**Background**
A firm that rents out moulding automation needs a three-axis take-out robot. It stands on top of an injection moulding machine, lifts mouldings with their sprues out of the open mould and lays them down beside the press. Each unit moves between presses several times a year, is hoisted by hurried crews and runs day and night inside the press's fence.

**Goals**
- Carry 10 kg of tool and moulding, centred up to 100 mm in front of the tool face. The supplied tool takes flat-faced mouldings up to 2 kg.
- Travel at least 1,600 mm across the press and 550 mm along it. Bring the tool's centre 750 mm below the platen's top.
- Reach 1.6 m/s across, 1.0 m/s along and 2.2 m/s vertically.
- Hold the press open for at most 2.5 s, for 900 mm down, 150 mm in, and back.
- Turn the moulding from upright to flat.
- Keep the arm up when power fails. Survive a full-speed run into any end stop.

**Constraints**
- At most 2.4 m above the platen's top, and 260 kg.
- Arm and empty tool pass down a 250 mm gap between mould halves.
- Eight M16 threads in the platen: pairs 116, 90, 150 and 150 mm apart, at 0, 51, 320 and 425 mm from the pair nearest the set-down side. Their centre line lies 100 mm from the platen's edge at the mould.
- Tool face to ISO 9409-1-50-4-M6; press signals to Euromap 67.
- Single-phase 220 V, 2.3 kW; air at 6 bar.
- No axis may run while the robot hangs in a sling.
- 200 a year, at a middle price. The maker is a welding and machining shop whose longest machine table is 2,440 mm.

# The design

## What the press asks of each axis

The 2.5 s decides the accelerations. With 10 m/s² vertically, 900 mm takes 0.9/2.2 + 2.2/10 = 0.63 s. With 5 m/s² along the press, 150 mm takes 2√(0.15/5) = 0.35 s. There and back makes 1.95 s, which leaves 0.55 s for gripping. The move across happens with the press closing, so 4 m/s² will do.

The worst static case is the carriage at the set-down end with the full payload, far out from the platen. The worst case for the wrist is the payload held level in front of it while the arm speeds upward.

## One beam, one cross beam, one arm

A traverse beam runs across the press from a pedestal on the platen. A carriage on it bears the kick beam, which points along the press. A slide on that carries one vertical arm.

| Choice | Taken | Alternative | Why it loses |
|---|---|---|---|
| Arm | one 1,565 mm tube | two-stage telescope | The single tube tops out at 2.12 m, under the 2.4 m limit. A telescope adds a second guide and belt to wear. |
| Lift drive | toothed belt | ball screw, 25 mm lead | 2.2 m/s needs 5,280 rpm. A 20 mm screw 1.2 m long, simply supported at both ends, whirls near 1,700 rpm. |
| Traverse beam | steel hollow section | same section in aluminium | A third of the stiffness, and the steel support could not be welded to it. |
| Under the beam | tapered box, 903 mm long | pedestal alone | The overhang grows from 0.90 to 1.59 m, and the sag from 0.25 to 1.4 mm. |

## A cantilever as long as the table

The table sets the beam at 2,440 mm. The carriage's blocks span 295 mm; with 1,820 mm between buffers they need 2,115 mm of rail, and the rails are 2,220 mm.

The section is 180 x 80 x 8 mm. About 82 kg moves, payload included (estimated). At the set-down end it hangs 0.90 m beyond the support's tip: 804 N x 900³ / (3 x 205,000 x 3.8 million mm⁴) = 0.25 mm for the overhang alone. Stiffness decides here, not strength. The tube weighs about 73 kg, which the mass limit allows.

Two size 20 rails lie 144 mm apart on seats milled 2 mm deep, each with a shoulder. Seats are cut after welding, because welding would pull them out of line.

The kick beam is an extrusion of 65 x 110 mm with two size 15 rails. With the slide fully out, about 48 kg hangs some 800 mm beyond the carriage: 471 N x 800³ / (3 x 69,000 x 3.7 million mm⁴) = 0.3 mm.

## An arm slim enough for the mould

The arm is a 50 mm square tube with 7 mm walls. Cables and air run inside it. From the cable duct to the ears that meet the buffers, everything that goes down measures 190 mm along the press.

Slimness costs stiffness. At full depth the payload hangs 1,464 mm below the lower guide block. A 5 m/s² kick bends the tube by 50 N x 1,464³ / (3 x 69,000 x 418,000 mm⁴) = 1.8 mm, before the arm's own mass. Heavy tools should therefore kick at half the acceleration. The cycle is then 2.2 s before gripping.

The lift belt is clamped to both ends of the arm. On the slide it passes a roller, the drive pulley and a second roller. This wraps the pulley by 178 degrees, so 17 teeth carry. The motor stays on the slide and adds nothing to the vertical mass.

## Force needed against force given

Force at the belt is motor torque x ratio x 0.94 / pulley radius. The needed forces are estimates that include friction and the motor's own inertia.

| Axis | Needed | Rated | Peak |
|---|---|---|---|
| Traverse, 750 W, 8:1 | 350 N at 4 m/s² | 2.4 x 8 x 0.94 / 0.0407 = 443 N | 1,320 N |
| Kick, 400 W, 8:1 | 260 N at 5 m/s² | 1.27 x 8 x 0.94 / 0.0255 = 375 N | 750 N |
| Lift, 1 kW, 5:1 | 560 N at 10 m/s² | 3.2 x 5 x 0.94 / 0.02865 = 525 N | 1,000 N |

The lift exceeds its rating only while it accelerates. The amplifiers limit the kick and lift peaks to what their belts bear. Full speed asks 3,000 rpm of the first two motors and 3,670 rpm of the third, which may turn at 4,500.

The lift motor has a 4 N m brake: 4 x 5 / 0.02865 = 698 N at the belt, or about 740 with the reducer's friction helping, against 240 N hanging.

## Turning the moulding by air

A 63 mm cylinder stands upright under the arm and works a 34 mm crank through a link. It uses 48 of its 50 mm stroke, so its end cushions slow each swing. Two M8 screws set the end positions.

Pulling at 6 bar it gives 1,750 N on a shortest lever of 22 mm: 39 N m, or about 36 after friction. The payload asks 10 kg x 19.8 m/s² x 0.164 m = 32 N m, and about 35 with the wrist's own parts.

Four 40 mm suction cups hold the moulding. At 0.8 bar each pulls about 78 N on the 35 mm inside its lip. With friction of 0.5, four hold 156 N against the 40 N of a 2 kg moulding accelerating upward.

## Materials and processes at 200 a year

| Pieces | Material | Process and what it asks |
|---|---|---|
| Base plate | S235 | laser; the pedestal's seat is milled |
| Pedestal | cast iron | sand cast round a core; 1.2° draft, 14 mm side walls |
| Beam and support | S235 | sawn tube and laser-cut plates, welded; seats and sole then milled and ground |
| Carriage | A356 | sand cast; 1.2° draft, 4 mm fillets, stock on working faces |
| Kick beam, arm | 6063-T6 | extruded; rail faces milled, leaving a datum rib for each rail |
| Slide plate, wrist blocks | 6061-T6 | milled |
| Housing, guard, duct, control box | DC01 | laser-cut and folded; closed shapes welded |
| Axles, rollers, sleeves, clevis | C45 | turned |
| Wrist link | phosphor bronze | laser-cut, eyes reamed |
| End caps | ABS | injection moulded; 1.5° draft |
| Carriage cover | ABS | vacuum formed; 3° draft |

Motors, reducers, rails, belts, pulleys, chains, bearings, valves and switchgear are bought.

## Stops, slings and cables

A traverse run into its stop carries ½ x 82 x 1.6² = 105 J. Traverse and lift get polyurethane buffers of 40 x 70 mm, the kick 25 x 50 mm. Dowels take the blow on the buffer blocks.

For hoisting, the beam has two M12 eye-bolt threads, and a third sling leg goes round the kick beam. One M8 screw locks the carriage and another the slide. The brake holds the arm. Without air the wrist would swing freely, so a third M8 screw goes through one cheek into its turning block while air still holds the tool upright. The play in its hole allows the upright stop to be set up to 1.6 degrees short.

Three energy chains lead from beam to carriage, carriage to slide, and slide to arm. The control box sits at the pedestal end. Its safety relay takes the stop buttons, guards and fence gate past the processors.

## Building and servicing it

Pedestal and welded beam come first; the screws between them go in through a hand hole in the support's back. Rails, traverse drive and carriage follow, then the kick beam with its drive, and the slide. The arm drops in from above and its belt is tensioned at the top. Wrist, chains, covers and control box finish the job. Belts can be changed with the beams in place, since all three are open lengths held by clamps.

## Check against the brief

- **Payload 10 kg at 100 mm:** to be tested at a full 6 bar, since 36 N m against 35 leaves almost no margin. At lower pressure the lift must accelerate more gently.
- **2 kg moulding:** to be tested on real surfaces.
- **Travel:** met, 1,800 and 650 mm against 1,600 and 550; tool centre 869 mm below the platen's top against 750.
- **Speeds:** met at 1.6, 1.0 and 2.2 m/s, though traverse and kick run right at their motors' rated 3,000 rpm; the lift takes 3,670 of 4,500.
- **Press open 2.5 s:** 1.95 s of motion, or 2.2 s with a heavy tool; gripping and settling to be tested.
- **Upright to flat:** met, 90 degrees.
- **Power failure:** met, 698 N against 240.
- **End stops:** to be tested, and missed on the traverse if its motor still drives. The traverse buffer is estimated to bear 114 J, little above the 105, and a push of 1,320 N adds those 9 J within 7 mm of crush. Larger traverse buffers must be worked out with that push and the motor's spinning rotor included; they may take some of the 200 mm of spare travel. The kick brings ½ x 48 x 1.0² = 24 J and the lift ½ x 24.5 x 2.2² = 59 J; with push, weight and rotors added, these too must be set against what their buffers bear.
- **Height:** met, 2.12 m at the upper buffer.
- **Mass:** 220 to 240 kg, estimated; to be weighed.
- **Day and night:** not shown. The life of guides, belts, chains and reducers, and the motors' mean torque, have to be worked out for the buyer's cycles a year.
- **250 mm gap:** met, 190 mm.
- **Platen threads, tool face, press plug:** met. Pairs of 18 mm holes lie 116, 90, 150 and 150 mm apart at 0, 51, 320 and 425 mm, in a base that reaches 95 of the 100 mm to the platen's edge; four M6 on a 50 mm circle with a 31.5 mm pilot; 50 poles to Euromap 67.
- **Supply:** to be tested. With all three axes at rated power together, 2,150 W of motor output and a 108 W control supply would make 2,258 W before losses, and leave 42 W for them. The controller must therefore hold traverse and kick still while the lift travels, as the 1.95 s already assumes. The accelerating lift then asks 560 N x 2.2 m/s / 0.94 = 1,311 W, more than the other two together; with the 108 W that leaves 881 W for losses.
- **Sling:** met, with all three lock screws fitted and the brake holding the arm.
- **Table:** met for the beam, with nothing to spare; the control box's bracket, welded on, overhangs the table by 80 mm. The shop must confirm that its mill has room for that, or the bracket must be screwed on afterwards.
- **Middle price:** not costed; parts, hours and moulds must be priced before release. The moulds for the end caps have only 400 of each a year to pay for them.

Other weak spots: the arm's chain passes 6 mm from a belt clamp's screws, so a sagging chain can touch; its bow needs a guide, which the model lacks. Belts and slides lie open and rely on the fence.

## A weak traverse buffer

The model that follows still has the 40 x 70 mm buffers on the traverse. They hold up its release.

design.py (build123d, millimetres) builds the pieces and their assembly, and ends with product, the parts list, where each made piece names the folder of its shop programs. Its other words: bodies: what moves as one, the first standing still; joins: how the copies of a body hold; joints: a tree, each at 0 in the pose drawn; stops: copies that meet at the end of a range; loops: pins that close a linkage; couples: gears, screws, belts and cables; cables: drawn only; order: each copy with the way it comes from, and how far; show: about six seconds of the product at work; stands: false if it is held, hung or bolted down; mounted: what a wall, door or bench holds; slings: cloth or cord fast to two bodies; edge: stands at a table's edge; yearly: how many are made in a year; spec: the ratings, loads, sizes and flows of such a product; drives: what moves each axis; tools: tool points with their payload; tolerances: datums, sizes and fits that matter, by piece. Part 1 of 5:

FILE: design.py
"""Three-axis servo take-out robot for an injection moulding machine.

x runs along the kick beam, y along the traverse from the free end to the control box, z up from the platen.
"""
import math
from collections import namedtuple
from functools import cache

from build123d import *


UP, DOWN, RIGHT, LEFT, FAR, NEAR = (0, 0, 1), (0, 0, -1), (1, 0, 0), (-1, 0, 0), (0, 1, 0), (0, -1, 0)
STANDING, HANGING = (Align.CENTER, Align.CENTER, Align.MIN), (Align.CENTER, Align.CENTER, Align.MAX)
CUT = Mode.SUBTRACT
LEAD_IN, SEAT_SHOULDER = 0.5, 2

# ---------------------------------------------------------------- standard parts
PITCH = {3: 0.5, 4: 0.7, 5: 0.8, 6: 1, 8: 1.25, 10: 1.5, 12: 1.75}
CLEARANCE = {3: 3.4, 3.5: 3.9, 4: 4.5, 5: 5.5, 6: 6.6, 8: 9, 10: 11, 12: 13.5}
HEAD = {3: 5.5, 4: 7, 5: 8.5, 6: 10, 8: 13, 10: 16, 12: 18}  # ISO 4762
COUNTERBORE = {4: 7.5, 5: 9.5, 6: 11, 8: 15, 12: 20}
TAPPING_PILOT = 2.7
SetNut = namedtuple("SetNut", "d hole shank body high")
SET_NUT = {"Clinch nut M3": SetNut(3, 4.2, 1.4, 6.3, 1.5), "Clinch nut M4": SetNut(4, 5.4, 1.4, 7.9, 2), "Insert M3": SetNut(3, 4.1, 3, 5.5, 0.6)}
TRIM_T, TRIM_LIP, RING_T = 1.5, 2, 1
PORT_D, PORT_PITCH, PORT_DRILL = 9.73, 0.907, 8.8  # G1/8
FITTING_L, FITTING_THREAD = 17, 6
BUMPER_D, BUMPER_L, BUMPER_STUD = 25, 50, 12
BUFFER_D, BUFFER_L, BUFFER_STUD = 40, 70, 16
WASHER = (6.4, 12, 1.6)  # ISO 7089, M6
HEX_HEAD_H = 5.2  # ISO 4017, M8
SWITCH_W, SWITCH_L, SWITCH_H, SWITCH_HOLES = 17, 30, 15, [(-5, 20), (5, 20)]
STANDOFF_H, BOARD_T, BOARD_EDGE = 10, 1.6, 5

Guide = namedtuple("Guide", "width high waist screw seat total gap block_w block_l steel_l along across deep")
GUIDE_20 = Guide(20, 17.5, 14.6, 5, 9, 30, 4.6, 44, 77.5, 50.5, 36, 32, 6)
GUIDE_15 = Guide(15, 15, 11, 4, 9.7, 28, 4.3, 34, 61.4, 39.4, 26, 26, 5)
RAIL_PITCH = 60
RAIL_STOCK, RAIL_RIB = 1.5, 4  # an extrusion's rail face is milled down so far, and a rib is left as the rail's datum edge

Bearing = namedtuple("Bearing", "bore split outside width groove clip")
B6004, B6001, B6002 = Bearing(20, 27, 42, 12, 19, 1.2), Bearing(12, 17.1, 28, 8, 11.5, 1), Bearing(15, 20.4, 32, 9, 14.3, 1)
PRESS, SLIP = 0.02, 0.01  # a hole is so much under its pin, whose m6 adds 0.01; a shaft is so much under its bore, and a seat under its bearing
DOWEL_POSITION = 0.03  # the zone for dowel holes that lie far apart

Belt = namedtuple("Belt", "pitch width back land depth root tip groove flange")
BELT_8M = Belt(8, 30, 1.6, 0.69, 3.3, 4.8, 2.6, 5, 3.5)  # HTD 8M
BELT_5M = Belt(5, 25, 1.17, 0.57, 2, 2.9, 1.6, 3, 2.2)  # HTD 5M
TRAVERSE_TEETH, KICK_TEETH, LIFT_TEETH = 32, 32, 36
TRAVERSE_R, KICK_R, LIFT_R = (n * b.pitch / math.tau for n, b in ((TRAVERSE_TEETH, BELT_8M), (KICK_TEETH, BELT_5M), (LIFT_TEETH, BELT_5M)))
PULLEY_RIM, HUB_END, SET_SCREW_Z = 2.5, 29, 22  # beside the belt; from the belt's middle
GROOVE_PLAY, BELT_SQUEEZE, BELT_GAP = 0.2, 0.1, 1

# planetary reducer and the servo motor that fits it
Frame = namedtuple("Frame", "flange bolts screw pilot shaft key case adapter motor circle motor_screw motor_shaft")
LARGE = Frame(90, 78, 6, 70, 22, 6, 44, 32, 80, 90, 5, 19)  # servo flange 80: pilot 70, PCD 90, shaft 19
SMALL = Frame(70, 61, 5, 50, 16, 5, 36, 28, 60, 70, 4, 14)  # servo flange 60: pilot 50, PCD 70, shaft 14
FLANGE_T, MOTOR_FLANGE_T, PILOT_H, SHAFT_L, PULLEY_REACH, KEY_L = 8, 7, 5, 56, 41, 32
ENCODER_L, BRAKE_L, SOCKET_H = 20, 26, 12
TRAVERSE_STATOR_L, KICK_STATOR_L, LIFT_STATOR_L = 88, 78, 92
TRAVERSE_RATIO, KICK_RATIO, LIFT_RATIO = 8, 8, 5

Chain = namedtuple("Chain", "pitch high wide neck web bar")  # web: a side link's thickness; bar: a crossbar's width
CHAIN_42, CHAIN_30 = Chain(42, 28, 76, 18, 1.6, 23), Chain(30, 24, 66, 15, 1.6, 12.6)
CHAIN_PLATE, CHAIN_BAR, CHAIN_END_T, CHAIN_EAR = 1.4, 2.2, 2.5, 7
TRAVERSE_LINKS = [0] * 24 + [30, 60, 87, 100, 122, 146, 161, 167, 173, 180]  # the heading of each link
KICK_LINKS = [0] * 3 + [18 * k for k in range(1, 10)] + [164] * 2 + [168] * 3 + [171] * 5 + [174] * 3 + [177, 180]
LIFT_LINKS = [0] * 15 + [13, 37, 60, 80, 100, 122, 146, 169] + [180] * 2

# ---------------------------------------------------------------- strokes, from the parked pose
# From buffer to buffer. The absolute encoders' limits stop each axis 10 short of both: the working strokes are 1800, 650 and 1185.
TRAVERSE_RANGE, KICK_RANGE, LIFT_RANGE = (-30, 1790), (-660, 10), (-1190, 15)
WRIST_RANGE = (0, 90)

# ---------------------------------------------------------------- base, pedestal, support
BASE_W, BASE_L, BASE_T, BASE_END = 190, 475, 20, 2220
PLATEN_HOLE, PLATEN_HOLES = 18, [(58, 25), (45, 76), (75, 345), (75, 450)]  # M16; each side of the middle, from the front edge
SPARE_HOLE, SPARE_HOLES = 9, [(0, 51), (0, 78), (45, 48), (78, 78), (80, 106), (68, 124), (72, 398), (72, 422)]
FOOT_W, FOOT_TOE, FOOT_HEEL, FOOT_T = 110, 375, 115, 18  # toes and heel lie so far before the pedestal's rear end
PEDESTAL_W, PEDESTAL_H, HEAD_L, HEAD_T, HEEL_H = 98, 116, 212, 26, 28
FRONT_TOE, FRONT_SLOPE, FRONT_SWEEP = 332, 35, 10  # the sloping front falls back to each side of its ridge
RIDGE_W, RIDGE_TOE, RIDGE_NOSE, RIDGE_TOP = 18, 362, 28, 113
PEDESTAL_WALL, PEDESTAL_ROOF, HOLLOW_R, ACCESS_D, SPOT_FACE = 14, 32, 6, 20, 2
CORE_WAYS = [(255, 185, 44), (135, 65, 32)]  # through the foot and through the head: front, rear, width
WELD_STOCK, GRIND_STOCK = 2, 0.3  # the sole and the rail seats are milled after welding, then ground
BASE_SEAT, BASE_SEAT_PLAY = 1, 3  # the foot stands in a milled seat
PEDESTAL_TOP = BASE_T - BASE_SEAT + PEDESTAL_H
SUPPORT_GAP, SUPPORT_T, SUPPORT_L, SOLE_L, SOLE_T, SUPPORT_STEP, SUPPORT_NOSE = 124, 8, 903, 215, 18, 79, 29
SOFFIT_L, SOFFIT_RECESS = 690, 6
HAND_HOLE_Z, HAND_HOLE = 100, (90, 140, 20)  # the way to the pedestal screws

# ---------------------------------------------------------------- traverse beam
BEAM_W, BEAM_H, BEAM_R, BEAM_TOP = 180, 80, 12, 480
BEAM_L = 2440
BEAM_WALL, WINDOW_DEPTH = 8, 16  # EN 10210 hollow section; a window is cut past its inside corners, which may be as round as R8
BEAM_BOTTOM = BEAM_TOP - BEAM_H
SUPPORT_H = BEAM_BOTTOM - PEDESTAL_TOP
SUPPORT_SLOPE = math.degrees(math.atan2(SUPPORT_H - SUPPORT_STEP - SUPPORT_NOSE, SUPPORT_L - SOLE_L))
RAIL_X, RAIL_START, TRAVERSE_RAIL_L, SEAT_DEPTH, SEAT_RUN_OUT, CORNER_R = 72, 195, 2220, 2, 8, 7
RAIL_Z, SEAT_Y = BEAM_TOP - SEAT_DEPTH, (RAIL_START - 5, RAIL_START + TRAVERSE_RAIL_L + 5)
DRIVE_X, DRIVE_Y, DRIVE_NOTCH_R = 66, 100, 48
DRIVE_WINDOW = (36, 156, 422)  # from y, to y, sill
IDLER_Y = DRIVE_Y + 284 * BELT_8M.pitch
IDLER_WINDOW_L, IDLER_TRAVEL, IDLER_FOOT_D, IDLER_FOOT_H = 104, 12, 30, 19
IDLER_SEAT, IDLER_SEAT_Z = (60, 20, 42), BEAM_BOTTOM + BEAM_WALL - 0.5  # milled in through the window: length, height, reach; its floor
TENSIONER, TENSION_LUG, TENSION_LUG_Y = (24, 50, 12), (24, 18, 12), 2420
CHAIN_X, OVAL_Y, OVAL, OVAL_R = -9, 1310, (54, 110), 20
INLET_X, INLET_Y, INLET = -18, 2370, (76, 100)  # cable inlet under the beam
LEAD_SLOT_AT, LEAD_SLOT = (33, 14), (30, 14)
SPARE_TAPS = [(-56, 26), (-33, 12), (10, 23), (-43, 2032), (-19, 2065), (19, 2065), (30, 2085)]
FLANK_TAPS = [(12, 420), (21, 420)]  # y and z
# For hoisting, two M12 eye bolts take the sling, whose third leg goes round the kick beam. One M8 each through the dog, the slide and the wrist's near cheek locks the unbraked axes.
EYE_BOLTS, TRAVERSE_LOCK, KICK_LOCK_X = [(42, 480), (42, 2300)], 1000, -272
TABLE_HOLES = [(-55, 51), (CHAIN_X, 1170), (CHAIN_X, 2305)]  # the last two only hold the bare tube while its cable ways are cut
MOTOR_PLATE_T, MOTOR_PLATE = 8, [(47, 50), (20, 80), (-8, 80), (-68, 46)]  # half of the outline
TRAVERSE_BELT_Z = BEAM_TOP + MOTOR_PLATE_T - PULLEY_REACH
# Strip and flags are folded in steps, and end in lips that hang one over the other in one plane; a switch on the carriage faces each track.
# The zone switch reads the strip, and is on all the way that the arm is outside the press: up to traverse 920.
# The home switch reads the flags: the tab at home, the long lip on overtravel, and with zone still on the far flag at which the encoder is checked.
LIP_X, STRIP_T, STRIP_START, STRIP_L, STRIP_Z, STRIP_LEG, STRIP_LIP = 104, 1.5, 285, 1060, 411, 18, 11
FLAG_T, FLAG_FOOT_X, FLAG_STEP_X, FLAG_DROP, FLAG_LIP, FLAG_SCREW_X = 1.5, 58, 89, 12, 9, 68
HOME_FLAG, HOME_TAB, HOME_GAP, ZONE_FLAG = (244, 122), 16, 15, (1222, 44)  # start and length
SWITCH_BRACKET_Y, SWITCH_BRACKET_Z, SWITCH_WING, SWITCH_BRACKET_T = (367, 415), (434, 454), 20, 3
STOP_W, STOP_T, STOP_H, STOP_SCREWS, STOP_SEAT, STOP_AXIS = 44, 20, 25, 14, 18, 14
BUFFER_BLOCK, BUFFER_HOLES, BUFFER_Z = (44, 50, 47), (13, 12), 446

Cap = namedtuple("Cap", "long short corner edge crown lug_x lug_faces")
BEAM_CAP, KICK_CAP = Cap(BEAM_W, BEAM_H, BEAM_R, 12, 34, 60, (-32, 32)), Cap(110, 65, 6, 12, 25, 22, (-20.5, 24.5))
CAP_WALL, CAP_DRAFT, CAP_EDGE_R, LUG_W, LUG_T, LUG_L, CAP_SCREW = 2.5, 1.5, 4, 14, 3.2, 14, 7

# ---------------------------------------------------------------- carriage
CARRIAGE_HALF, CARRIAGE_START, CARRIAGE_L, CARRIAGE_T, CARRIAGE_DECK = 98, 315, 290, 18, 15
CARRIAGE_Z = RAIL_Z + GUIDE_20.total
CARRIAGE_H, CHEEK_X, BACK_WALL = 144, (63, 82), (203, 220)
Cheek = namedtuple("Cheek", "side toe shoulder slot")
CHEEKS = LEFT_CHEEK, RIGHT_CHEEK = Cheek(-1, 5, 116, 83), Cheek(1, 57, 95, 155)
FRONT_RIB, FRONT_RIB_HALF, FRONT_RIB_H, CHAIN_WAY = (22, 33), 90, 12, (80, 5)
CHEEK_SLOT_Z, CHEEK_SLOT, CHEEK_TAPS = 47, (46, 22), [(88, 63), (115, 46)]
TOE_POCKETS, TOE_POCKET_L, TOE_POCKET_R, TOE_POCKET_Z = [(42, 62.5), (82.5, 95)], 18, 5.5, 11  # each side of a toe, for the front screws of the blocks
CAST_STOCK, SIDE_STOCK, CAST_DRAFT, CAST_FILLET = 3, 5, 1.2, 4
BLOCK_YS = (343, 560)
HANGER_START, HANGER_L, HANGER_H, HANGER_T, HANGER_Z = 320, 200, 110, 8, 416
CLAMP_YS, CLAMP, CLAMP_SCREWS = (368, 472), (88, 62, 8), (34, 24)
DOG_Y, DOG, DOG_SCREWS = 460, (25, 140, 100), (-44, -25, 44)
DOG_WAY_Y, DOG_WAY = 10, (44, 13)  # the ear of the arm's foot runs into this channel while the inner kick bumper gives: width and depth

# ---------------------------------------------------------------- housing and its cover
HOUSING_X, HOUSING_Y, HOUSING_L, HOUSING_H, HOUSING_T, HOUSING_BEND = (-90, 85), 410, 308, 308.5, 2.5, 4
HOUSING_Z = CARRIAGE_Z + CARRIAGE_H
SHOULDER_R, LID_T, LID_SKIRT_Z, LID_HOLE_AT, LID_HOLE, LID_BAR = 68.5, 1.5, 176, (5, 38), 30, (95, 12, 8)
ARCH_X, ARCH_R, ARCH_SILL, ARCH_SPRING = -5, 62, 178, 228
SIDE_WINDOWS = [(42, 65, 54, 98), (210, 296, 16, 93)]  # from y, to y, from z, to z
SIDE_HOLE_AT, SIDE_HOLE, LEFT_HOLE_AT, LEFT_HOLE = (152, 52), 72, (122, 88), 64
TIE_HOLE, TIE_HOLES = 4.5, [(36, 54), (98, 54)]
BOARD_WINDOW_AT, BOARD_WINDOW, BELT_NOTCH, MOTOR_NOTCH = (150, 145), (100, 24), (122, 180, 24), (-30, 60, 80)
LEFT_WALL_H, SHELF_Z, SHELF_START, SHELF_LIP, FLOOR_T, FLOOR_L = 194, 186, 65, 16, 5, 120
COVER_Y, COVER_Z, COVER, COVER_R, COVER_EDGE_R, COVER_DRAFT = 561, 858, (268, 198, 94), 24, 18, 3
COVER_WALL, COVER_SCATTER = 2.3, 0.2  # the formed wall scatters; its screws are drawn seated on the thickest
COVER_SCREW_Y, COVER_SCREW_X, COVER_SLOT_L, COVER_GAP, COVER_BRACKET = 90, 18, 40, 0.5, (200, 16, 28, 2)
IO_BOARD, IO_BOARD_Z = (140, 90), 868

# ---------------------------------------------------------------- kick axis
KICK_X, KICK_Y, KICK_Z, KICK_W, KICK_H, KICK_EDGE_R = (-1050, 118), 535, 595, 65, 110, 3
KICK_WALLS = (12, 8, 6)  # rail side, back, top and bottom
KICK_BACK, KICK_TOP = KICK_Y + KICK_W, KICK_Z + KICK_H / 2
KICK_RAIL_X, KICK_RAIL_L, KICK_RAIL_ZS = -550, 900, (KICK_Z - 42, KICK_Z + 42)
KICK_RIB_Z = KICK_RAIL_ZS[1] - KICK_Z - GUIDE_15.width / 2
KICK_DRIVE_X, KICK_PLATE, KICK_PLATE_Z, KICK_TRAVEL = 15, (90, 122, 10), 612, 8
KICK_IDLER_X = KICK_DRIVE_X - 205 * BELT_5M.pitch
KICK_BELT_Y, KICK_BELT_Z = KICK_BACK + KICK_PLATE[2] - PULLEY_REACH, 661
KICK_PULLEY_Z = KICK_BELT_Z - KICK_R
KICK_ROOM = KICK_W - KICK_WALLS[0] - KICK_WALLS[1]
KICK_ROOM_Y = KICK_Y + KICK_WALLS[0] + KICK_ROOM / 2
KICK_POCKET, KICK_SILL, IDLER_SLOT = (68, 50), 613, (62, 36)
SLEEVE_PLAY, SLEEVE_WALL = 0.2, 1.5
SPACER_D, SPACER_L, SPACER_SPIGOT, SPACER_BORE = 16, 8.95, 11, 8.2
IDLER_GUIDE = (SPACER_D + 2 * CORNER_R, 48)  # milled into both walls; the idler's spacers slide down it on to its ledges
IDLER_GUIDE_DEPTH = round(KICK_TOP - KICK_PULLEY_Z + (SPACER_D + SLEEVE_PLAY) / 2, 1)
TRAY_X, TRAY_W, TRAY_T, TRAY_Z, TRAY_WALLS = (-1040, -100), 84, 1.5, 562, (40, 16)
KICK_CHAIN_Y = 645

# ---------------------------------------------------------------- slide
SLIDE_X, SLIDE_Z, SLIDE_T = (-325, -120), (530, 830), 15
SLIDE_BACK = KICK_Y - GUIDE_15.total
SLIDE_FACE = SLIDE_BACK - SLIDE_T
SLIDE_EAR, SLIDE_NOTCH, SLIDE_HORN = (-348, 765), (-305, -271, 800), (-172, 850)
KICK_BLOCK_XS, LIFT_BLOCK_ZS = (-290, -153), (595, 785)
INNER_DOG_X = -CARRIAGE_HALF - KICK_RANGE[1] - BUMPER_L - STOP_T / 2
OUTER_DOG_X = -295
SHOE_X, SHOE_L, SHOE_REACH, SHOE_ROOT, SHOE_T = -162.5, 60, 110, (26, 36, 16), 8
BELT_CAP, BELT_CAP_SCREWS = (60, 44, 6), (20, 17)
LIFT_X, LIFT_Z, ROLLER_SPREAD, ROLLER_W, AXLE_FOOT_D, AXLE_SINK = -261, 709, 51, 30, 28, 2
ROLLER_D = 42  # the least for the back of a 5M belt with high-flex steel cords
LIFT_BELT_Y = SLIDE_BACK - PULLEY_REACH
GUARD_X, GUARD_Y, GUARD_Z, GUARD_T, GUARD_FLANGE = (-295, -224), 394, (530, 768), 1.5, 18
GUARD_SIDE, GUARD_STEP, GUARD_NOTCH = 51, (22, 100), 22  # the wall toward the arm ends at the belt; it is cut back for the lower anchor and the arm's foot
ROOF_NOTCH_X, ROOF_GAP = 24, 8  # the way of the belt over the upper roller, and of a switch's lead
VALVE_BOX_X, VALVE_BOX_END, VALVE_BOX_Z, VALVE_BOX_H, VALVE_BOX_T, VALVE_BOX_FRONT = (-310, -135), 717, 765, 88, 3, 33
HOOD_START, HOOD_T, HOOD_LIP = 567, 1.5, (30, 22)
TROUGH_W, TROUGH_Z, TROUGH_T, TROUGH_FLANGE = 88, (803, 1026), 3, 22
SWITCH_BLOCK, SWITCH_GAP = (20, 20, 20), 2.5
TERMINAL_AT_XY, TERMINAL = (-186, 655), (78, 70, 22)

# ---------------------------------------------------------------- arm
ARM_X, ARM_SIDE, ARM_R = -193, 50, 3
ARM_Y = SLIDE_FACE - GUIDE_20.total - ARM_SIDE / 2
ARM_Z, ARM_WALL, ARM_CORNER, ARM_PORTS = (515, 2080), 7, 9, 17.5
LIFT_RAIL_Z, LIFT_RAIL_L = 1285, 1500
ARM_INLET, ARM_OUTLET, ARM_WINDOW_R = (10, 1166, 14, 56), (0, 552, 30, 34), 6  # x, z, width, height
ANCHOR, ANCHOR_ZS, ANCHOR_SCREW_Y, ANCHOR_TRAVEL = (60, 70, 8), (560, 2040), -36, 8
ANCHOR_X = ARM_X - ARM_SIDE / 2 - ANCHOR[2]
LIFT_BELT_X = ANCHOR_X - BELT_5M.land
ROLLER_R = ROLLER_D / 2 + BELT_5M.back
ROLLER_X, ROLLER_ZS = LIFT_BELT_X - ROLLER_R, (LIFT_Z - ROLLER_SPREAD, LIFT_Z + ROLLER_SPREAD)
OMEGA_SPAN = math.sqrt((ROLLER_X - LIFT_X) ** 2 + ROLLER_SPREAD**2 - (ROLLER_R + LIFT_R) ** 2)  # straight belt from a roller to the pulley
OMEGA_TURN = math.degrees(math.atan2(ROLLER_R + LIFT_R, OMEGA_SPAN) + math.atan2(ROLLER_X - LIFT_X, ROLLER_SPREAD))  # the pulley has twice this wrap: 17 teeth
ARM_FOOT_T, ARM_CAP_T, LIFT_STOP_X = 15, 15, -145
STOP_EAR = [(25, 10), (58, 17), (58, 53)]  # meets the buffer
ARM_FOOT = [(-62, -38), (25, -38), *STOP_EAR, (-62, 53)]
ARM_CAP = [(-37, -25), (25, -25), *STOP_EAR, (-37, 53)]
LIFT_CHAIN_X, LIFT_CHAIN_Y, LIFT_CHAIN_Z = -280, 540, 802  # its bow passes 6 from the belt cap's screws and 14 from the belt
DUCT_W, DUCT_D, DUCT_WALL, DUCT_KNEE, DUCT_H = 90, 25, 2, 1246, 232
DUCT_KNEES = [(-DUCT_W, 8), (0, -6)]  # where the lower and the upper edge begin to slant
DUCT_REACH, DUCT_SLOPE, DUCT_BEND_R, DUCT_EDGE_R, DUCT_RIM, DUCT_TAB = 62, 40, 28, 16, 32, 22
STRAP_Z, STRAP_H, STRAP_T, STRAP_TAB, STRAP_LAP = 1276, 56, 2, 46, 18

# ---------------------------------------------------------------- wrist and tool
CYLINDER_X, CYLINDER_SIDE, CYLINDER_L, CYLINDER_BOLTS, CYLINDER_PORT, ROD_D = -216, 75.5, 99, 56.5, 8.2, 16  # ISO 21287
CYLINDER_BORE, CYLINDER_COVER, PISTON = 63, 16, (74, 91)  # the crank takes 48 of its 50 stroke, so both end cushions brake the swing before the stops
CYLINDER_TOP = ARM_Z[0] - ARM_FOOT_T
WRIST_HEAD, WRIST_CHEEK_T = (76, 72, 18), 12
WRIST_HEAD_Z = CYLINDER_TOP - CYLINDER_L - WRIST_HEAD[2]
PIVOT_X, PIVOT_Z, PIVOT_D, PIN_D, CRANK, LINK_L, LINK_W, LINK_T = -189, 311, 12, 8, 34, 40, 16, 8
PIVOT_L, CRANK_PIN_L, BUSH_D, BUSH_PLAY, BUSH_FLANGE = 95, 65, 14, 0.07, (20, 1)  # the bush is E10 when pressed in, the pins are h8
CRANK_OFF, LINK_EYE = CRANK * math.cos(math.radians(45)), PIN_D + 0.05
ROD_PIN_Z = PIVOT_Z + CRANK_OFF + math.sqrt(LINK_L**2 - (PIVOT_X - CRANK_OFF - CYLINDER_X) ** 2)
CLEVIS_D, CLEVIS_L, CLEVIS_PIN, CLEVIS_STUD, CLEVIS_SLOT = 20, 26, 17, 14, (8.4, 19)
WRIST_CHEEK = [(-54, 89), (-54, 70), (-17, 36), (-17, -15), (24, -49), (46, -49), (46, -22), (11, 40), (11, 89)]
FLIP_FACE, FLIP_TOP, FLIP_HUB_R, FLIP_W, FLIP_SLOT = 52, 36, 14, 69.6, (9.6, 13)
STOP_BAR, STOP_BAR_AT, UPRIGHT_STOP_AT = (16, 26), (36, -36), (-44, 13)  # from the pivot: x and z, x and y
WRIST_LOCK = (-8, 16)  # from the pivot: x and z; the lock screw is an M8x25
TOOL_PLATE, TOOL_HOLES = (100, 12), 38
TOOL_CIRCLE, TOOL_PILOT, TOOL_SCREW, TOOL_PIN = 50, 31.5, 6, 6  # ISO 9409-1-50-4-M6
BAR, BAR_GALLERY, CUP_Y = (30, 170, 25), (15, 10), 62  # the gallery from the screws and from the seat
TOOL_FACE_X = PIVOT_X - FLIP_FACE - TOOL_PLATE[1]

# ---------------------------------------------------------------- control box and air supply
BOX_X, BOX_Y, BOX_Z, BOX_W, BOX_L, BOX_H, BOX_T = -118, 2520, 305, 333, 325, 298, 2
BOX_STEP, BOX_BEVEL, BOX_SILL, BOX_FLANGE = (228, 53), (270, 228), 91, 18
DOUBLER_H, DOUBLER_T, PANE_T = 165, 6, 5
TOP_FLANGE, SIDE_FLANGE, RELIEF = (30, 240), (105, 215), (2, 6)
BOX_OUTLET_Z, BOX_OUTLET, MOTOR_LANES = 365, (76, 24), [(-50, 7), (-21, 8), (-5, 7)]
LAMPS, BUZZER, FUSE, PENDANT = [(250, 218), (250, 198)], (282, 170), (282, 120), (276, 76)
SOCKET_YS, SOCKET_Z, GLAND_X, GLAND_YS = (138, 182, 226, 270), 73, 278, (52, 100)
STOP_BUTTON, ISOLATOR, FENCE_SOCKET, FAN_AT_XZ, FAN = (280, 190), (280, 120), (245, 255), (90, 225), (80, 25, 71.5)
BRACKET_XS, BRACKET_START, BRACKET_DROP = (-70, 24), 2330, 80
BOX_PLATE = [(-100, 315), (100, 315), (100, 385), (44, 385), (44, 465), (-100, 465)]
CHASSIS_X, CHASSIS_Y, CHASSIS_Z = (10, 220), (25, 296), (12, 285)
CHASSIS_WINDOWS = [(125, 283, 62, 86), (248, 286, 232, 274), (35, 68, 170, 215)]  # from y, to y, from z, to z
DRIVE, DRIVE_X_IN_BOX, DRIVE_YS = (150, 56, 140), 98, (138, 200, 262)
SUPPLY, SUPPLY_AT_YZ, SUPPLY_HOLES = (129, 97, 30), (76, 95), (105, 77)
# The switchgear stands face up on a shelf: its screws are reached with the lid off, and its wires have 31 and 105 of room at the two rows of terminals.
DIN_RAIL_L, DIN_RAIL_IN_BOX, DIN_DEVICE, DIN_SHELF = 200, (146, 176, 204), (78, 70), (92, 24)  # EN 60715, 35 x 7.5; the shelf's width and flange
BREAKER_Y, CONTACTOR_YS, SAFETY_RELAY_Y = 256, (214, 168), 111
FILTER_X, RESISTOR_X, BAY_Y = 160, 35, 64
CONTROLLER, CONTROLLER_AT_YZ = (160, 110), (160, 220)
REGULATOR_Y, REGULATOR_Z, REGULATOR_X, REGULATOR_SIDE, REGULATOR_STRAP = 2275, 210, 69, 56, (44, 210, 48, 8)
BOWL_D, BOWL_Z, BOWL_GUARD_D, BOWL_GUARD_RIM, BOWL_WINDOW, BOWL_WINDOW_TURN = 56, (-110, -30), 63, (3, 2), (20, 46), 35
DRAIN_STEM, DRAIN_PITCH = (13.16, 10), 1.337  # G1/4
DRAIN_TANK, DRAIN_NECK, DRAIN_RIB, DRAIN_VALVE, DRAIN_BUTTON = (74, 64, 64), (24, 18), (3, 5), (20, 44, 50), (15, 12)
HOOD_PLUG, MAINS_PLUG_D = (70, 100, 55), 56
COIL_AT, COIL_R, COIL_TURNS, COIL_PITCH = (-10, 2390, 506), 95, 5, 20
# the boards' sockets, from the middle of each board
CONTROLLER_SOCKETS = {"supply": (-70, -28), "panel": (-72, 28), "pendant": (-72, 2), "press": (-40, -46), "drives": (-8, -46), "bus": (45, -46), "safety": (72, -28), "fan": (72, -8)}
IO_SOCKETS = {"bus": (-42, -36), "home": (-23, -36), "zone": (-8, -36), "kick": (7, -36), "slide": (36, -36)}


# ================================================================ where things sit
def facing(point, way, across=None):
    """The place at a point whose z points one way and whose x another."""
    return Location(Plane(origin=point, z_dir=way, x_dir=across or (FAR if abs(way[0]) > 0.5 else RIGHT)))


def around(at, x, y, z=0):
    """Four places, x and y to each side of a place."""
    return [at * Pos(i * x, j * y, z) for i in (-1, 1) for j in (-1, 1)]


def pivots(chain, headings):
    """The joints of an energy chain, from its fixed end."""
    points = [Vector()]
    for heading in headings:
        points.append(points[-1] + Vector(chain.pitch, 0).rotate(Axis.Z, heading))
    return points


def rail_holes(guide, length):
    return [Pos(RAIL_PITCH * (k + 0.5) - length / 2, 0, guide.seat) for k in range(length // RAIL_PITCH)]


def chain_floor_screws(chain, headings, link):
    """Two screws through the floor of the first or the last link."""
    start = pivots(chain, headings)[:-1][link]
    return [Location(start, (0, 0, headings[link])) * facing((chain.pitch / 2, CHAIN_END_T - chain.high / 2, s * (chain.wide / 2 - CHAIN_PLATE - chain.web - 6)), FAR) for s in (-1, 1)]


def chain_flange_screws(chain, headings):
    end = pivots(chain, headings)[-1]
    return [facing((end.X - chain.neck + CHAIN_END_T, end.Y, s * (chain.wide / 2 + CHAIN_EAR)), RIGHT) for s in (-1, 1)]


FLIP = Rot(180, 0, 0)
BASE_AT = Pos(0, BASE_END - BASE_L, 0)
FOOT_AT, SOLE_AT = Pos(0, BASE_END, BASE_T - BASE_SEAT), Pos(0, BASE_END, PEDESTAL_TOP)
SUPPORT_CHEEKS = [SOLE_AT * Pos(s * (SUPPORT_GAP + SUPPORT_T) / 2, 0, 0) for s in (-1, 1)]
SOFFIT_AT = SOLE_AT * Pos(0, -SOLE_L, SUPPORT_STEP) * Rot(-SUPPORT_SLOPE, 0, 0) * Pos(0, 0, SOFFIT_RECESS)
BEAM_AT = Pos(0, 0, BEAM_TOP)
TRAVERSE_RAILS = [facing((x, RAIL_START + TRAVERSE_RAIL_L / 2, RAIL_Z), UP, FAR) for x in (-RAIL_X, RAIL_X)]
TRAVERSE_BLOCKS = [facing((x, y, RAIL_Z), UP, FAR) for y in BLOCK_YS for x in (-RAIL_X, RAIL_X)]
MOTOR_PLATE_AT = Pos(DRIVE_X, DRIVE_Y, BEAM_TOP)
TRAVERSE_DRIVE = MOTOR_PLATE_AT * Pos(0, 0, MOTOR_PLATE_T)
TRAVERSE_IDLER = Pos(DRIVE_X, IDLER_Y, TRAVERSE_BELT_Z)
IDLER_AXLE_AT = Pos(DRIVE_X, IDLER_Y, IDLER_SEAT_Z)
TENSIONER_AT = Pos(DRIVE_X, IDLER_Y + 8, BEAM_BOTTOM - TENSIONER[2])
TENSION_LUG_AT = facing((DRIVE_X, TENSION_LUG_Y, BEAM_BOTTOM - TENSION_LUG[1] / 2), FAR)
BEAM_CAPS = [facing((0, 0, BEAM_TOP - BEAM_H / 2), NEAR), facing((0, BEAM_L, BEAM_TOP - BEAM_H / 2), FAR, LEFT)]
STRIP_AT = Pos(BEAM_W / 2, STRIP_START, STRIP_Z)
HOME_FLAG_AT, ZONE_FLAG_AT = (Pos(0, start + length / 2, BEAM_BOTTOM) for start, length in (HOME_FLAG, ZONE_FLAG))
BUFFER_REACH = BUFFER_L + BUFFER_BLOCK[1] / 2
TRAVERSE_STOPS = [facing((-BEAM_W / 2, DOG_Y + end + s * (DOG[1] / 2 + BUFFER_REACH), BUFFER_Z), LEFT, (0, 0, -s)) for s, end in zip((-1, 1), TRAVERSE_RANGE)]
TRAVERSE_LOCK_AT, KICK_LOCK_AT = facing((-BEAM_W / 2, DOG_Y, BUFFER_Z), LEFT), facing((KICK_LOCK_X, KICK_Y, KICK_Z), NEAR)

CARRIAGE_AT = Pos(0, CARRIAGE_START, CARRIAGE_Z)
HANGER_AT = facing((CARRIAGE_HALF, HANGER_START + HANGER_L / 2, TRAVERSE_BELT_Z), RIGHT)
TRAVERSE_CLAMPS = [facing((CARRIAGE_HALF + HANGER_T, y, TRAVERSE_BELT_Z), RIGHT) for y in CLAMP_YS]
SWITCH_BRACKET_AT = Pos(CARRIAGE_HALF + HANGER_T + CLAMP[2], 0, 0)
TRACK_ZS = BEAM_BOTTOM - FLAG_DROP - FLAG_LIP / 2, STRIP_Z - STRIP_LIP / 2
HOME_SWITCH, ZONE_SWITCH = (facing((LIP_X + SWITCH_GAP, y, z), *ways) for y, z, ways in zip(SWITCH_BRACKET_Y, TRACK_ZS, ((NEAR, DOWN), (FAR, UP))))
DOG_AT = Pos(-CARRIAGE_HALF - DOG[0] / 2, DOG_Y, CARRIAGE_Z + CARRIAGE_T)
HOUSING_AT = Pos(0, HOUSING_Y, HOUSING_Z)
LID_BARS = [HOUSING_AT * Pos(28, y, HOUSING_H) for y in (HOUSING_T + LID_BAR[1] / 2, HOUSING_L - HOUSING_T - LID_BAR[1] / 2)]
COVER_AT = facing((HOUSING_X[1], COVER_Y, COVER_Z), RIGHT)
COVER_SIDES = [COVER_AT * Rot(0, 0, turn) * Pos(0, COVER[1] / 2, 0) for turn in (0, 180)]
COVER_BRACKETS = [at * Pos(0, -COVER_WALL, 0) for at in COVER_SIDES]
IO_BOARD_AT = facing((HOUSING_X[1] + STANDOFF_H, COVER_Y, IO_BOARD_Z), RIGHT)
TRAVERSE_CHAIN_END = pivots(CHAIN_42, TRAVERSE_LINKS)[-1]
TRAVERSE_CHAIN_AT = facing((CHAIN_X, HOUSING_Y - CHAIN_42.neck + TRAVERSE_CHAIN_END.X, BEAM_TOP + CHAIN_42.high / 2), LEFT, NEAR)
CHAIN_ENTRY_Z = TRAVERSE_CHAIN_AT.position.Z + TRAVERSE_CHAIN_END.Y

KICK_AT = Pos(0, KICK_Y, KICK_Z)
KICK_RAILS = [facing((KICK_RAIL_X, KICK_Y, z), NEAR) for z in KICK_RAIL_ZS]
KICK_BLOCKS = [facing((x, KICK_Y, z), NEAR) for x in KICK_BLOCK_XS for z in KICK_RAIL_ZS]
KICK_PLATE_AT = facing((KICK_DRIVE_X, KICK_BACK, KICK_PULLEY_Z), FAR)
KICK_DRIVE = KICK_PLATE_AT * Pos(0, 0, KICK_PLATE[2])
KICK_IDLER = facing((KICK_IDLER_X, KICK_ROOM_Y, KICK_PULLEY_Z), FAR)
KICK_CAPS = [facing((KICK_X[0], KICK_Y + KICK_W / 2, KICK_Z), LEFT, UP), facing((KICK_X[1], KICK_Y + KICK_W / 2, KICK_Z), RIGHT, DOWN)]
KICK_STOP = facing((OUTER_DOG_X + KICK_RANGE[0] - BUMPER_L - STOP_T, KICK_Y, KICK_Z), NEAR, DOWN)
KICK_JACK = facing((KICK_DRIVE_X - SMALL.flange / 2 - 30, KICK_BACK, KICK_PULLEY_Z - 12), FAR, UP)
KICK_SWITCH = facing((SHOE_X, KICK_BACK, KICK_TOP), FAR)  # the belt shoe passes 2.4 over it for the last 40 of the stroke
TRAY_AT = Pos(TRAY_X[0], KICK_BACK, TRAY_Z - TRAY_T)
KICK_CHAIN_END = pivots(CHAIN_30, KICK_LINKS)[-1]
KICK_CHAIN_AT = facing((VALVE_BOX_X[0] - CHAIN_30.neck + KICK_CHAIN_END.X, KICK_CHAIN_Y, TRAY_Z + CHAIN_30.high / 2), FAR, LEFT)
KICK_ENTRY_Z = TRAY_Z + CHAIN_30.high / 2 + KICK_CHAIN_END.Y

SLIDE_AT = Pos(0, SLIDE_BACK, 0)
LIFT_BLOCKS = [facing((ARM_X, ARM_Y + ARM_SIDE / 2, z), FAR, UP) for z in LIFT_BLOCK_ZS]
KICK_DOGS = [facing((x, SLIDE_BACK, KICK_Z), FAR, UP) for x in (INNER_DOG_X, OUTER_DOG_X)]
LIFT_STOPS = [facing((LIFT_STOP_X, SLIDE_FACE, ARM_Z[1] + LIFT_RANGE[0] - BUFFER_REACH), NEAR), facing((LIFT_STOP_X, SLIDE_FACE, ARM_Z[0] + LIFT_RANGE[1] + BUFFER_REACH), NEAR, LEFT)]
SHOE_AT = Pos(SHOE_X, SLIDE_BACK, KICK_BELT_Z - BELT_5M.land)
LIFT_DRIVE = facing((LIFT_X, SLIDE_BACK, LIFT_Z), FAR)
ROLLERS = [facing((ROLLER_X, LIFT_BELT_Y, z), NEAR) for z in ROLLER_ZS]
ROLLER_AXLES = [facing((ROLLER_X, SLIDE_FACE + AXLE_SINK, z), NEAR) for z in ROLLER_ZS]
ARM_UP_SWITCH = facing((ANCHOR_X - BELT_CAP[2] - SWITCH_GAP, SLIDE_FACE - SWITCH_BLOCK[2], ANCHOR_ZS[0]), NEAR, UP)  # sees the lower belt cap for the last 40 of the stroke
SWITCH_BLOCK_AT = ARM_UP_SWITCH * Pos(0, SWITCH_HOLES[0][1], 0)
GUARD_AT = Pos(GUARD_X[0], GUARD_Y, GUARD_Z[0])
VALVE_BOX_AT = Pos(VALVE_BOX_X[0], SLIDE_BACK, VALVE_BOX_Z)
TROUGH_AT = Pos(LIFT_CHAIN_X, LIFT_CHAIN_Y + CHAIN_42.high / 2, TROUGH_Z[0])
TERMINAL_AT = Pos(*TERMINAL_AT_XY, VALVE_BOX_Z + VALVE_BOX_T)
LIFT_CHAIN_AT = facing((LIFT_CHAIN_X, LIFT_CHAIN_Y, LIFT_CHAIN_Z), RIGHT, UP)

TRAVERSE_MOTOR, KICK_MOTOR, LIFT_MOTOR = (at * Pos(0, 0, f.case + f.adapter) for at, f in ((TRAVERSE_DRIVE, LARGE), (KICK_DRIVE, SMALL), (LIFT_DRIVE, LARGE)))
ON_SHAFT = Pos(0, 0, -PULLEY_REACH)
STOP_BLOCKS, BUFFER_BLOCKS = [KICK_STOP, *KICK_DOGS, KICK_JACK], [*TRAVERSE_STOPS, *LIFT_STOPS]
BUMPERS = [at * facing((0, STOP_T / 2, STOP_AXIS), FAR) for at in STOP_BLOCKS[:2]]
BUFFER_SEAT = facing((0, BUFFER_BLOCK[1] / 2, BUFFER_BLOCK[2] / 2), FAR)

ARM_AT = Pos(ARM_X, ARM_Y, ARM_Z[0])
ARM_FOOT_AT, ARM_CAP_AT = ARM_AT * Pos(0, 0, -ARM_FOOT_T), Pos(ARM_X, ARM_Y, ARM_Z[1])
LIFT_RAIL = facing((ARM_X, ARM_Y + ARM_SIDE / 2, LIFT_RAIL_Z), FAR, UP)
OMEGA_LEG = (ROLLER_R + LIFT_R) * math.radians(OMEGA_TURN) + OMEGA_SPAN  # belt between the straight run and the middle of the pulley's wrap
TOOTH_SHIFT = (ROLLER_ZS[0] + OMEGA_LEG) % BELT_5M.pitch, (ROLLER_ZS[1] - OMEGA_LEG) % BELT_5M.pitch
ANCHORS = [facing((ANCHOR_X, LIFT_BELT_Y, z + shift - BELT_5M.pitch / 2), LEFT, UP) for z, shift in zip(ANCHOR_ZS, TOOTH_SHIFT)]
BELT_CAPS = [Pos(SHOE_X, KICK_BELT_Y, KICK_BELT_Z - BELT_5M.land), *ANCHORS]
DUCT_Y = LIFT_CHAIN_Y - pivots(CHAIN_42, LIFT_LINKS)[-1].Y - CHAIN_42.high / 2 - DUCT_WALL
DUCT_L = ARM_Y - ARM_SIDE / 2 - DUCT_Y
DUCT_AT = Pos(LIFT_CHAIN_X + DUCT_W / 2, DUCT_Y, DUCT_KNEE)
STRAP_AT = Pos(ARM_X - ARM_SIDE / 2, ARM_Y - ARM_SIDE / 2, STRAP_Z)


def duct_slant(knee, inward):
    """The upper face of a slanting rim, where it meets the wall of the duct's leg."""
    slope, x = math.radians(DUCT_SLOPE), DUCT_REACH - DUCT_WALL
    return Pos(x, 0, knee[1] - (x - knee[0]) * math.tan(slope) + (inward > 0) * DUCT_WALL / math.cos(slope)) * Rot(0, DUCT_SLOPE, 0)


CYLINDER_AT = Pos(CYLINDER_X, ARM_Y, CYLINDER_TOP - CYLINDER_L)
CYLINDER_PORTS = [CYLINDER_AT * facing((0, -CYLINDER_SIDE / 2, z), NEAR) for z in (CYLINDER_L - CYLINDER_PORT, CYLINDER_PORT)]
REED_SWITCHES = [CYLINDER_AT * Pos(-CYLINDER_SIDE / 2, y, z) for y, z in ((-7, 73), (7, 25))]
WRIST_HEAD_AT = Pos(CYLINDER_X, ARM_Y, WRIST_HEAD_Z)
CLEVIS_AT = Pos(CYLINDER_X, ARM_Y, ROD_PIN_Z + CLEVIS_PIN)
PIVOT_AT = Pos(PIVOT_X, ARM_Y, PIVOT_Z)
ROD_PIN, CRANK_PIN = Vector(CYLINDER_X, ARM_Y, ROD_PIN_Z), Vector(PIVOT_X - CRANK_OFF, ARM_Y, PIVOT_Z + CRANK_OFF)
LINK_AT = facing((ROD_PIN + CRANK_PIN) / 2, NEAR, tuple(ROD_PIN - CRANK_PIN))
WRIST_CHEEKS = [PIVOT_AT * facing((0, y, 0), NEAR) for y in (-WRIST_HEAD[1] / 2, WRIST_HEAD[1] / 2 + WRIST_CHEEK_T)]
STOP_BAR_PLACE = PIVOT_AT * Pos(STOP_BAR_AT[0], 0, STOP_BAR_AT[1])
WRIST_LOCK_AT = PIVOT_AT * facing((WRIST_LOCK[0], -FLIP_W / 2, WRIST_LOCK[1]), NEAR)
BUSHES = [PIVOT_AT * facing((0, s * WRIST_HEAD[1] / 2, 0), (0, s, 0)) for s in (-1, 1)]
TOOL_PLATE_AT = facing((PIVOT_X - FLIP_FACE, ARM_Y, PIVOT_Z), LEFT, UP)
BARS = [TOOL_PLATE_AT * Rot(0, 0, turn) * Pos(TOOL_HOLES, 0, TOOL_PLATE[1]) for turn in (0, 180)]
BAR_PORTS = [at * facing((BAR_GALLERY[0], s * BAR[1] / 2, BAR_GALLERY[1]), (0, s, 0)) for at in BARS for s in (-1, 1)]
CUPS = [at * Pos(BAR_GALLERY[0], y, BAR[2]) for at in BARS for y in (-CUP_Y, CUP_Y)]

BOX_AT = Pos(BOX_X, BOX_Y, BOX_Z)
BOX_PLATE_AT = Pos(0, BOX_Y, 0)
DECK_Z, UPRIGHT_X = CHASSIS_Z[0] + BOX_T, CHASSIS_X[1] - BOX_T
DRIVES = [BOX_AT * Pos(DRIVE_X_IN_BOX, y, DECK_Z) for y in DRIVE_YS]
FILTER_AT, RESISTOR_AT = (BOX_AT * Pos(x, BAY_Y, DECK_Z) for x in (FILTER_X, RESISTOR_X))
SUPPLY_AT = BOX_AT * facing((UPRIGHT_X, *SUPPLY_AT_YZ), LEFT, UP)
DIN_RAIL_AT, DIN_SHELF_AT = BOX_AT * facing(DIN_RAIL_IN_BOX, UP, FAR), BOX_AT * Pos(UPRIGHT_X, *DIN_RAIL_IN_BOX[1:])
BREAKER_AT, *CONTACTORS, SAFETY_RELAY_AT = (DIN_RAIL_AT * Pos(y - DIN_RAIL_IN_BOX[1], 0, 7.5) for y in (BREAKER_Y, *CONTACTOR_YS, SAFETY_RELAY_Y))
CONTROLLER_AT = BOX_AT * facing((CHASSIS_X[1] + STANDOFF_H, *CONTROLLER_AT_YZ), RIGHT)
FAN_AT = BOX_AT * facing((FAN_AT_XZ[0], BOX_L - BOX_T, FAN_AT_XZ[1]), NEAR)
*LAMP_PLACES, BUZZER_AT, FUSE_AT, PENDANT_AT = (BOX_AT * facing((x, 0, z), NEAR) for x, z in (*LAMPS, BUZZER, FUSE, PENDANT))
STOP_BUTTON_AT, ISOLATOR_AT, FENCE_SOCKET_AT = (BOX_AT * facing((x, BOX_L, z), FAR) for x, z in (STOP_BUTTON, ISOLATOR, FENCE_SOCKET))
SOCKETS = [BOX_AT * facing((BOX_W, y, SOCKET_Z), RIGHT) for y in SOCKET_YS]
GLANDS = [BOX_AT * facing((GLAND_X, y, BOX_STEP[1]), DOWN) for y in GLAND_YS]
LID_STUD = BOX_AT * facing((238, 80, BOX_H - BOX_T), DOWN)
BEHIND_PANEL = Pos(0, 0, -BOX_T) * FLIP
REGULATOR_STRAP_AT = Pos(REGULATOR_X, REGULATOR_Y, BEAM_BOTTOM)
REGULATOR_AT = Pos(REGULATOR_X + REGULATOR_SIDE / 2, REGULATOR_Y, REGULATOR_Z)
DRAIN_AT = REGULATOR_AT * Pos(0, 0, BOWL_Z[0])
PRESS_PLUG_AT, MAINS_PLUG_AT = Pos(-26, 2170, BEAM_TOP), facing((-50, 2330, MAINS_PLUG_D / 2), FAR)
MOTOR_PLUGS = [Pos(LEAD_SLOT_AT[0] + x, LEAD_SLOT_AT[1], 498) for x in (-8, 8)]
BOARD_POSTS = [around(at, w / 2 - BOARD_EDGE, h / 2 - BOARD_EDGE, -STANDOFF_H) for at, (w, h) in ((IO_BOARD_AT, IO_BOARD), (CONTROLLER_AT, CONTROLLER))]
CHASSIS_POSTS = [BOX_AT * Pos(x, y, BOX_T) for x, y in ((70, 34), (125, 34), (200, 150), (200, 288))]


def on_blocks(blocks, guide, grip):
    return [p for at in blocks for p in around(at, guide.along / 2, guide.across / 2, guide.total + grip)]


def on_stops(*stops):
    return [at * Pos(x, 0, STOP_SEAT) for at in stops for x in (-STOP_SCREWS, STOP_SCREWS)]


def on_buffer_blocks(blocks, row, z):
    """Two places on each block, in the row toward its buffer (1) or away from it (-1)."""
    return [at * Pos(s * BUFFER_HOLES[0], row * BUFFER_HOLES[1], z) for at in blocks for s in (-1, 1)]


def on_switches(*switches):
    return [at * Pos(x, y, SWITCH_H) for at in switches for x, y in SWITCH_HOLES]

def drive_screws(axis, body, at, frame, flange_length, set_length):
    """The screws of one servo drive: reducer, motor, clamping hub and pulley."""
    motor_xy, top = frame.circle / 2 / math.sqrt(2), frame.case + frame.adapter
    key_top = frame.shaft / 2 + frame.key / 2 - 0.5
    return {
        f"{axis} reducer": (body, "Cap", frame.screw, flange_length, around(at, frame.bolts / 2, frame.bolts / 2, FLANGE_T)),
        f"{axis} motor": (body, "Cap", frame.motor_screw, 16, around(at, motor_xy, motor_xy, top + MOTOR_FLANGE_T)),
        f"{axis} hub": (f"{axis} rotor", "Cap", 4, 12, [at * facing((-4, frame.motor_shaft / 2 + 4.5, top - 14), LEFT)]),
        f"{axis} pulley": (f"{axis} pulley", "Set", 5, set_length, [at * facing((-key_top - set_length, 0, SET_SCREW_Z - PULLEY_REACH), LEFT)]),
    }


# Each screwed joint stands once: body, kind, thread, length, and the seats of the heads. The pieces take their holes from here.
# Every metal thread, the rod clevis's too, is fitted with medium threadlocker; the earth screws sit on bare metal.
# Only the screws of the plastic caps, cover and window go in dry: they are locked by a nylon patch.
SCREWS = {
    "foot front": ("frame", "Cap", 12, 35, [FOOT_AT * Pos(x, 17 - FOOT_TOE, FOOT_T) for x in (-28, 28)]),
    "foot": ("frame", "Cap", 12, 35, [FOOT_AT * Pos(x, -FOOT_HEEL - 35, FOOT_T) for x in (-18, 18)]),
    "pedestal": ("frame", "Cap", 12, 35, [SOLE_AT * Pos(x, -y, SOLE_T) for x in (-32, 32) for y in (28, 80, 185)]),
    "traverse rails": ("frame", "Cap", 5, 16, [at * p for at in TRAVERSE_RAILS for p in rail_holes(GUIDE_20, TRAVERSE_RAIL_L)]),
    "motor plate": ("frame", "Cap", 8, 16, [TRAVERSE_DRIVE * Pos(x, s * y, 0) for x, y in ((6, 68), (-57, 36)) for s in (-1, 1)]),
    **drive_screws("traverse", "frame", TRAVERSE_DRIVE, LARGE, 14, 8),
    "idler axle": ("frame", "Cap", 10, 35, [facing((DRIVE_X, IDLER_Y, BEAM_BOTTOM - TENSIONER[2]), DOWN)]),
    "traverse tension": ("frame", "Cap", 6, 40, [facing((DRIVE_X, TENSION_LUG_Y + TENSION_LUG[2], BEAM_BOTTOM - TENSIONER[2] / 2), FAR)]),
    "beam caps": ("frame", "Button", 3, 12, [Pos(x, y, BEAM_TOP) for x in (-BEAM_CAP.lug_x, BEAM_CAP.lug_x) for y in (CAP_SCREW, BEAM_L - CAP_SCREW)]),
    "flag strip": ("frame", "Button", 4, 10, [STRIP_AT * facing((STRIP_T, STRIP_L / 2 + 250 * k, 10), RIGHT) for k in range(-2, 3)]),
    "home flag": ("frame", "Button", 4, 10, [HOME_FLAG_AT * facing((FLAG_SCREW_X, y, -FLAG_T), DOWN) for y in (-45, 45)]),
    "zone flag": ("frame", "Button", 4, 10, [ZONE_FLAG_AT * facing((FLAG_SCREW_X, y, -FLAG_T), DOWN) for y in (-12, 12)]),
    "traverse stops": ("frame", "Cap", 8, 55, on_buffer_blocks(TRAVERSE_STOPS, 1, BUFFER_BLOCK[2])),
    "traverse chain": ("frame", "Button", 5, 10, [TRAVERSE_CHAIN_AT * p for p in chain_floor_screws(CHAIN_42, TRAVERSE_LINKS, 0)]),
    "regulator strap": ("frame", "Cap", 6, 16, [REGULATOR_STRAP_AT * facing((-32, y, -REGULATOR_STRAP[3]), DOWN) for y in (-12, 12)]),
    "regulator": ("frame", "Button", 5, 16, [facing((REGULATOR_X - REGULATOR_STRAP[3], REGULATOR_Y + y, REGULATOR_Z), LEFT) for y in (-13, 13)]),
    "box": ("frame", "Button", 8, 16, [facing((x, BOX_Y + BOX_T + DOUBLER_T, z), FAR) for x, z in ((-85, 335), (85, 335), (-85, 450), (28, 450))]),
    "chassis posts": ("frame", "Standoff", 4, 5, CHASSIS_POSTS),
    "chassis": ("frame", "Button", 4, 6, [p * Pos(0, 0, STANDOFF_H + BOX_T) for p in CHASSIS_POSTS]),
    "servo drives": ("frame", "Button", 4, 8, [at * Pos(s * (DRIVE[0] / 2 + 6), 0, 3) for at in DRIVES for s in (-1, 1)]),
    "filter and resistor": ("frame", "Button", 4, 8, [at * Pos(0, y, 3) for at in (FILTER_AT, RESISTOR_AT) for y in (-31, 31)]),
    "earth": ("frame", "Button", 5, 10, [BOX_AT * Pos(312, 76, BOX_STEP[1] + BOX_T + RING_T)]),
    "chassis earth": ("frame", "Button", 5, 10, [BOX_AT * facing((CHASSIS_X[1] + RING_T, 45, 245), RIGHT)]),
    "frame earth": ("frame", "Button", 5, 16, [facing((0, BOX_Y + BOX_T + DOUBLER_T + RING_T, 440), FAR, LEFT)]),
    "supply": ("frame", "Button", 3, 5, [p * FLIP for p in around(SUPPLY_AT, SUPPLY_HOLES[0] / 2, SUPPLY_HOLES[1] / 2, -BOX_T)]),
    "din rail": ("frame", "Button", 4, 6, [DIN_RAIL_AT * Pos(x, 0, 1) for x in (-85, 0, 85)]),
    "din shelf": ("frame", "Button", 4, 8, [DIN_SHELF_AT * facing((-BOX_T, y, 14), LEFT) for y in (-88, -14, 60)]),
    "controller posts": ("frame", "Standoff", 3, 5, BOARD_POSTS[1]),
    "controller": ("frame", "Button", 3, 6, [p * Pos(0, 0, STANDOFF_H + BOARD_T) for p in BOARD_POSTS[1]]),
    "fan": ("frame", "Tapping", 3.5, 9.5, [p * FLIP for p in around(FAN_AT, FAN[2] / 2, FAN[2] / 2, -BOX_T)]),
    "window": ("frame", "Button", 4, 10, [BOX_AT * facing((BOX_W - BOX_T + PANE_T, y, z), RIGHT) for y in (12, BOX_L - 12) for z in (120, 200)]),
    "box lid": ("frame", "Button", 4, 6, [BOX_AT * Pos(x, y, BOX_H) for y in (12, BOX_L - 12) for x in (45, 225)]),
    "carriage front": ("carriage", "Cap", 5, 16, [p for p in on_blocks(TRAVERSE_BLOCKS[:2], GUIDE_20, TOE_POCKET_Z) if p.position.Y < BLOCK_YS[0]]),
    "carriage": ("carriage", "Cap", 5, 16, [p for p in on_blocks(TRAVERSE_BLOCKS[:2], GUIDE_20, TOE_POCKET_Z) if p.position.Y > BLOCK_YS[0]]),
    "carriage rear": ("carriage", "Cap", 5, 20, on_blocks(TRAVERSE_BLOCKS[2:], GUIDE_20, CARRIAGE_DECK)),
    "deck blank": ("carriage", "Button", 5, 10, [CARRIAGE_AT * Pos(x, y, CARRIAGE_T) for x, y in ((CHAIN_X, 48), (-26, 9), (26, 9))]),  # they shut spare threads
    "hanger": ("carriage", "Cap", 5, 16, [facing((CARRIAGE_HALF + HANGER_T, y, CARRIAGE_Z + CARRIAGE_T / 2), RIGHT) for y in (342, 394, 446, 498)]),
    "traverse clamps": ("carriage", "Cap", 5, 16, [p for at in TRAVERSE_CLAMPS for p in around(at, *CLAMP_SCREWS, CLAMP[2])]),
    "switch bracket": ("carriage", "Button", 4, 8, [SWITCH_BRACKET_AT * facing((SWITCH_BRACKET_T, sum(SWITCH_BRACKET_Y) / 2 + y, sum(SWITCH_BRACKET_Z) / 2), RIGHT) for y in (-9, 9)]),
    "home switch": ("carriage", "Cap", 3, 20, on_switches(HOME_SWITCH)),
    "zone switch": ("carriage", "Cap", 3, 20, on_switches(ZONE_SWITCH)),
    "dog": ("carriage", "Cap", 8, 30, [DOG_AT * facing((10 - DOG[0] / 2, y, -CARRIAGE_T / 2), LEFT) for y in DOG_SCREWS]),
    "kick beam": ("carriage", "Cap", 8, 25, [facing((x, KICK_Y - 14, KICK_Z + z), NEAR) for x in (-90, -35, 35, 90) for z in (-35, 35)]),
    "kick rails": ("carriage", "Cap", 4, 20, [at * p for at in KICK_RAILS for p in rail_holes(GUIDE_15, KICK_RAIL_L)]),
    "kick idler": ("carriage", "Cap", 8, 65, [facing((KICK_IDLER_X, KICK_BACK, KICK_PULLEY_Z), FAR)]),  # draws both walls on to the spacers
    "kick plate": ("carriage", "Cap", 6, 20, [facing((KICK_DRIVE_X + x, KICK_BACK + KICK_PLATE[2], z), FAR) for x in (-28, 28) for z in (562, 590)]),
    **drive_screws("kick", "carriage", KICK_DRIVE, SMALL, 16, 6),
    "kick tension": ("carriage", "Hex", 6, 50, [KICK_JACK * facing((0, -20, STOP_AXIS), NEAR)]),
    "kick jack": ("carriage", "Cap", 6, 25, on_stops(KICK_JACK)),
    "kick stop": ("carriage", "Cap", 6, 30, on_stops(KICK_STOP)),
    "kick caps": ("carriage", "Button", 3, 16, [facing((x, KICK_Y, KICK_Z + z), NEAR) for x in (KICK_X[0] + CAP_SCREW, KICK_X[1] - CAP_SCREW) for z in (-KICK_CAP.lug_x, KICK_CAP.lug_x)]),
    "kick switch": ("carriage", "Cap", 3, 20, on_switches(KICK_SWITCH)),
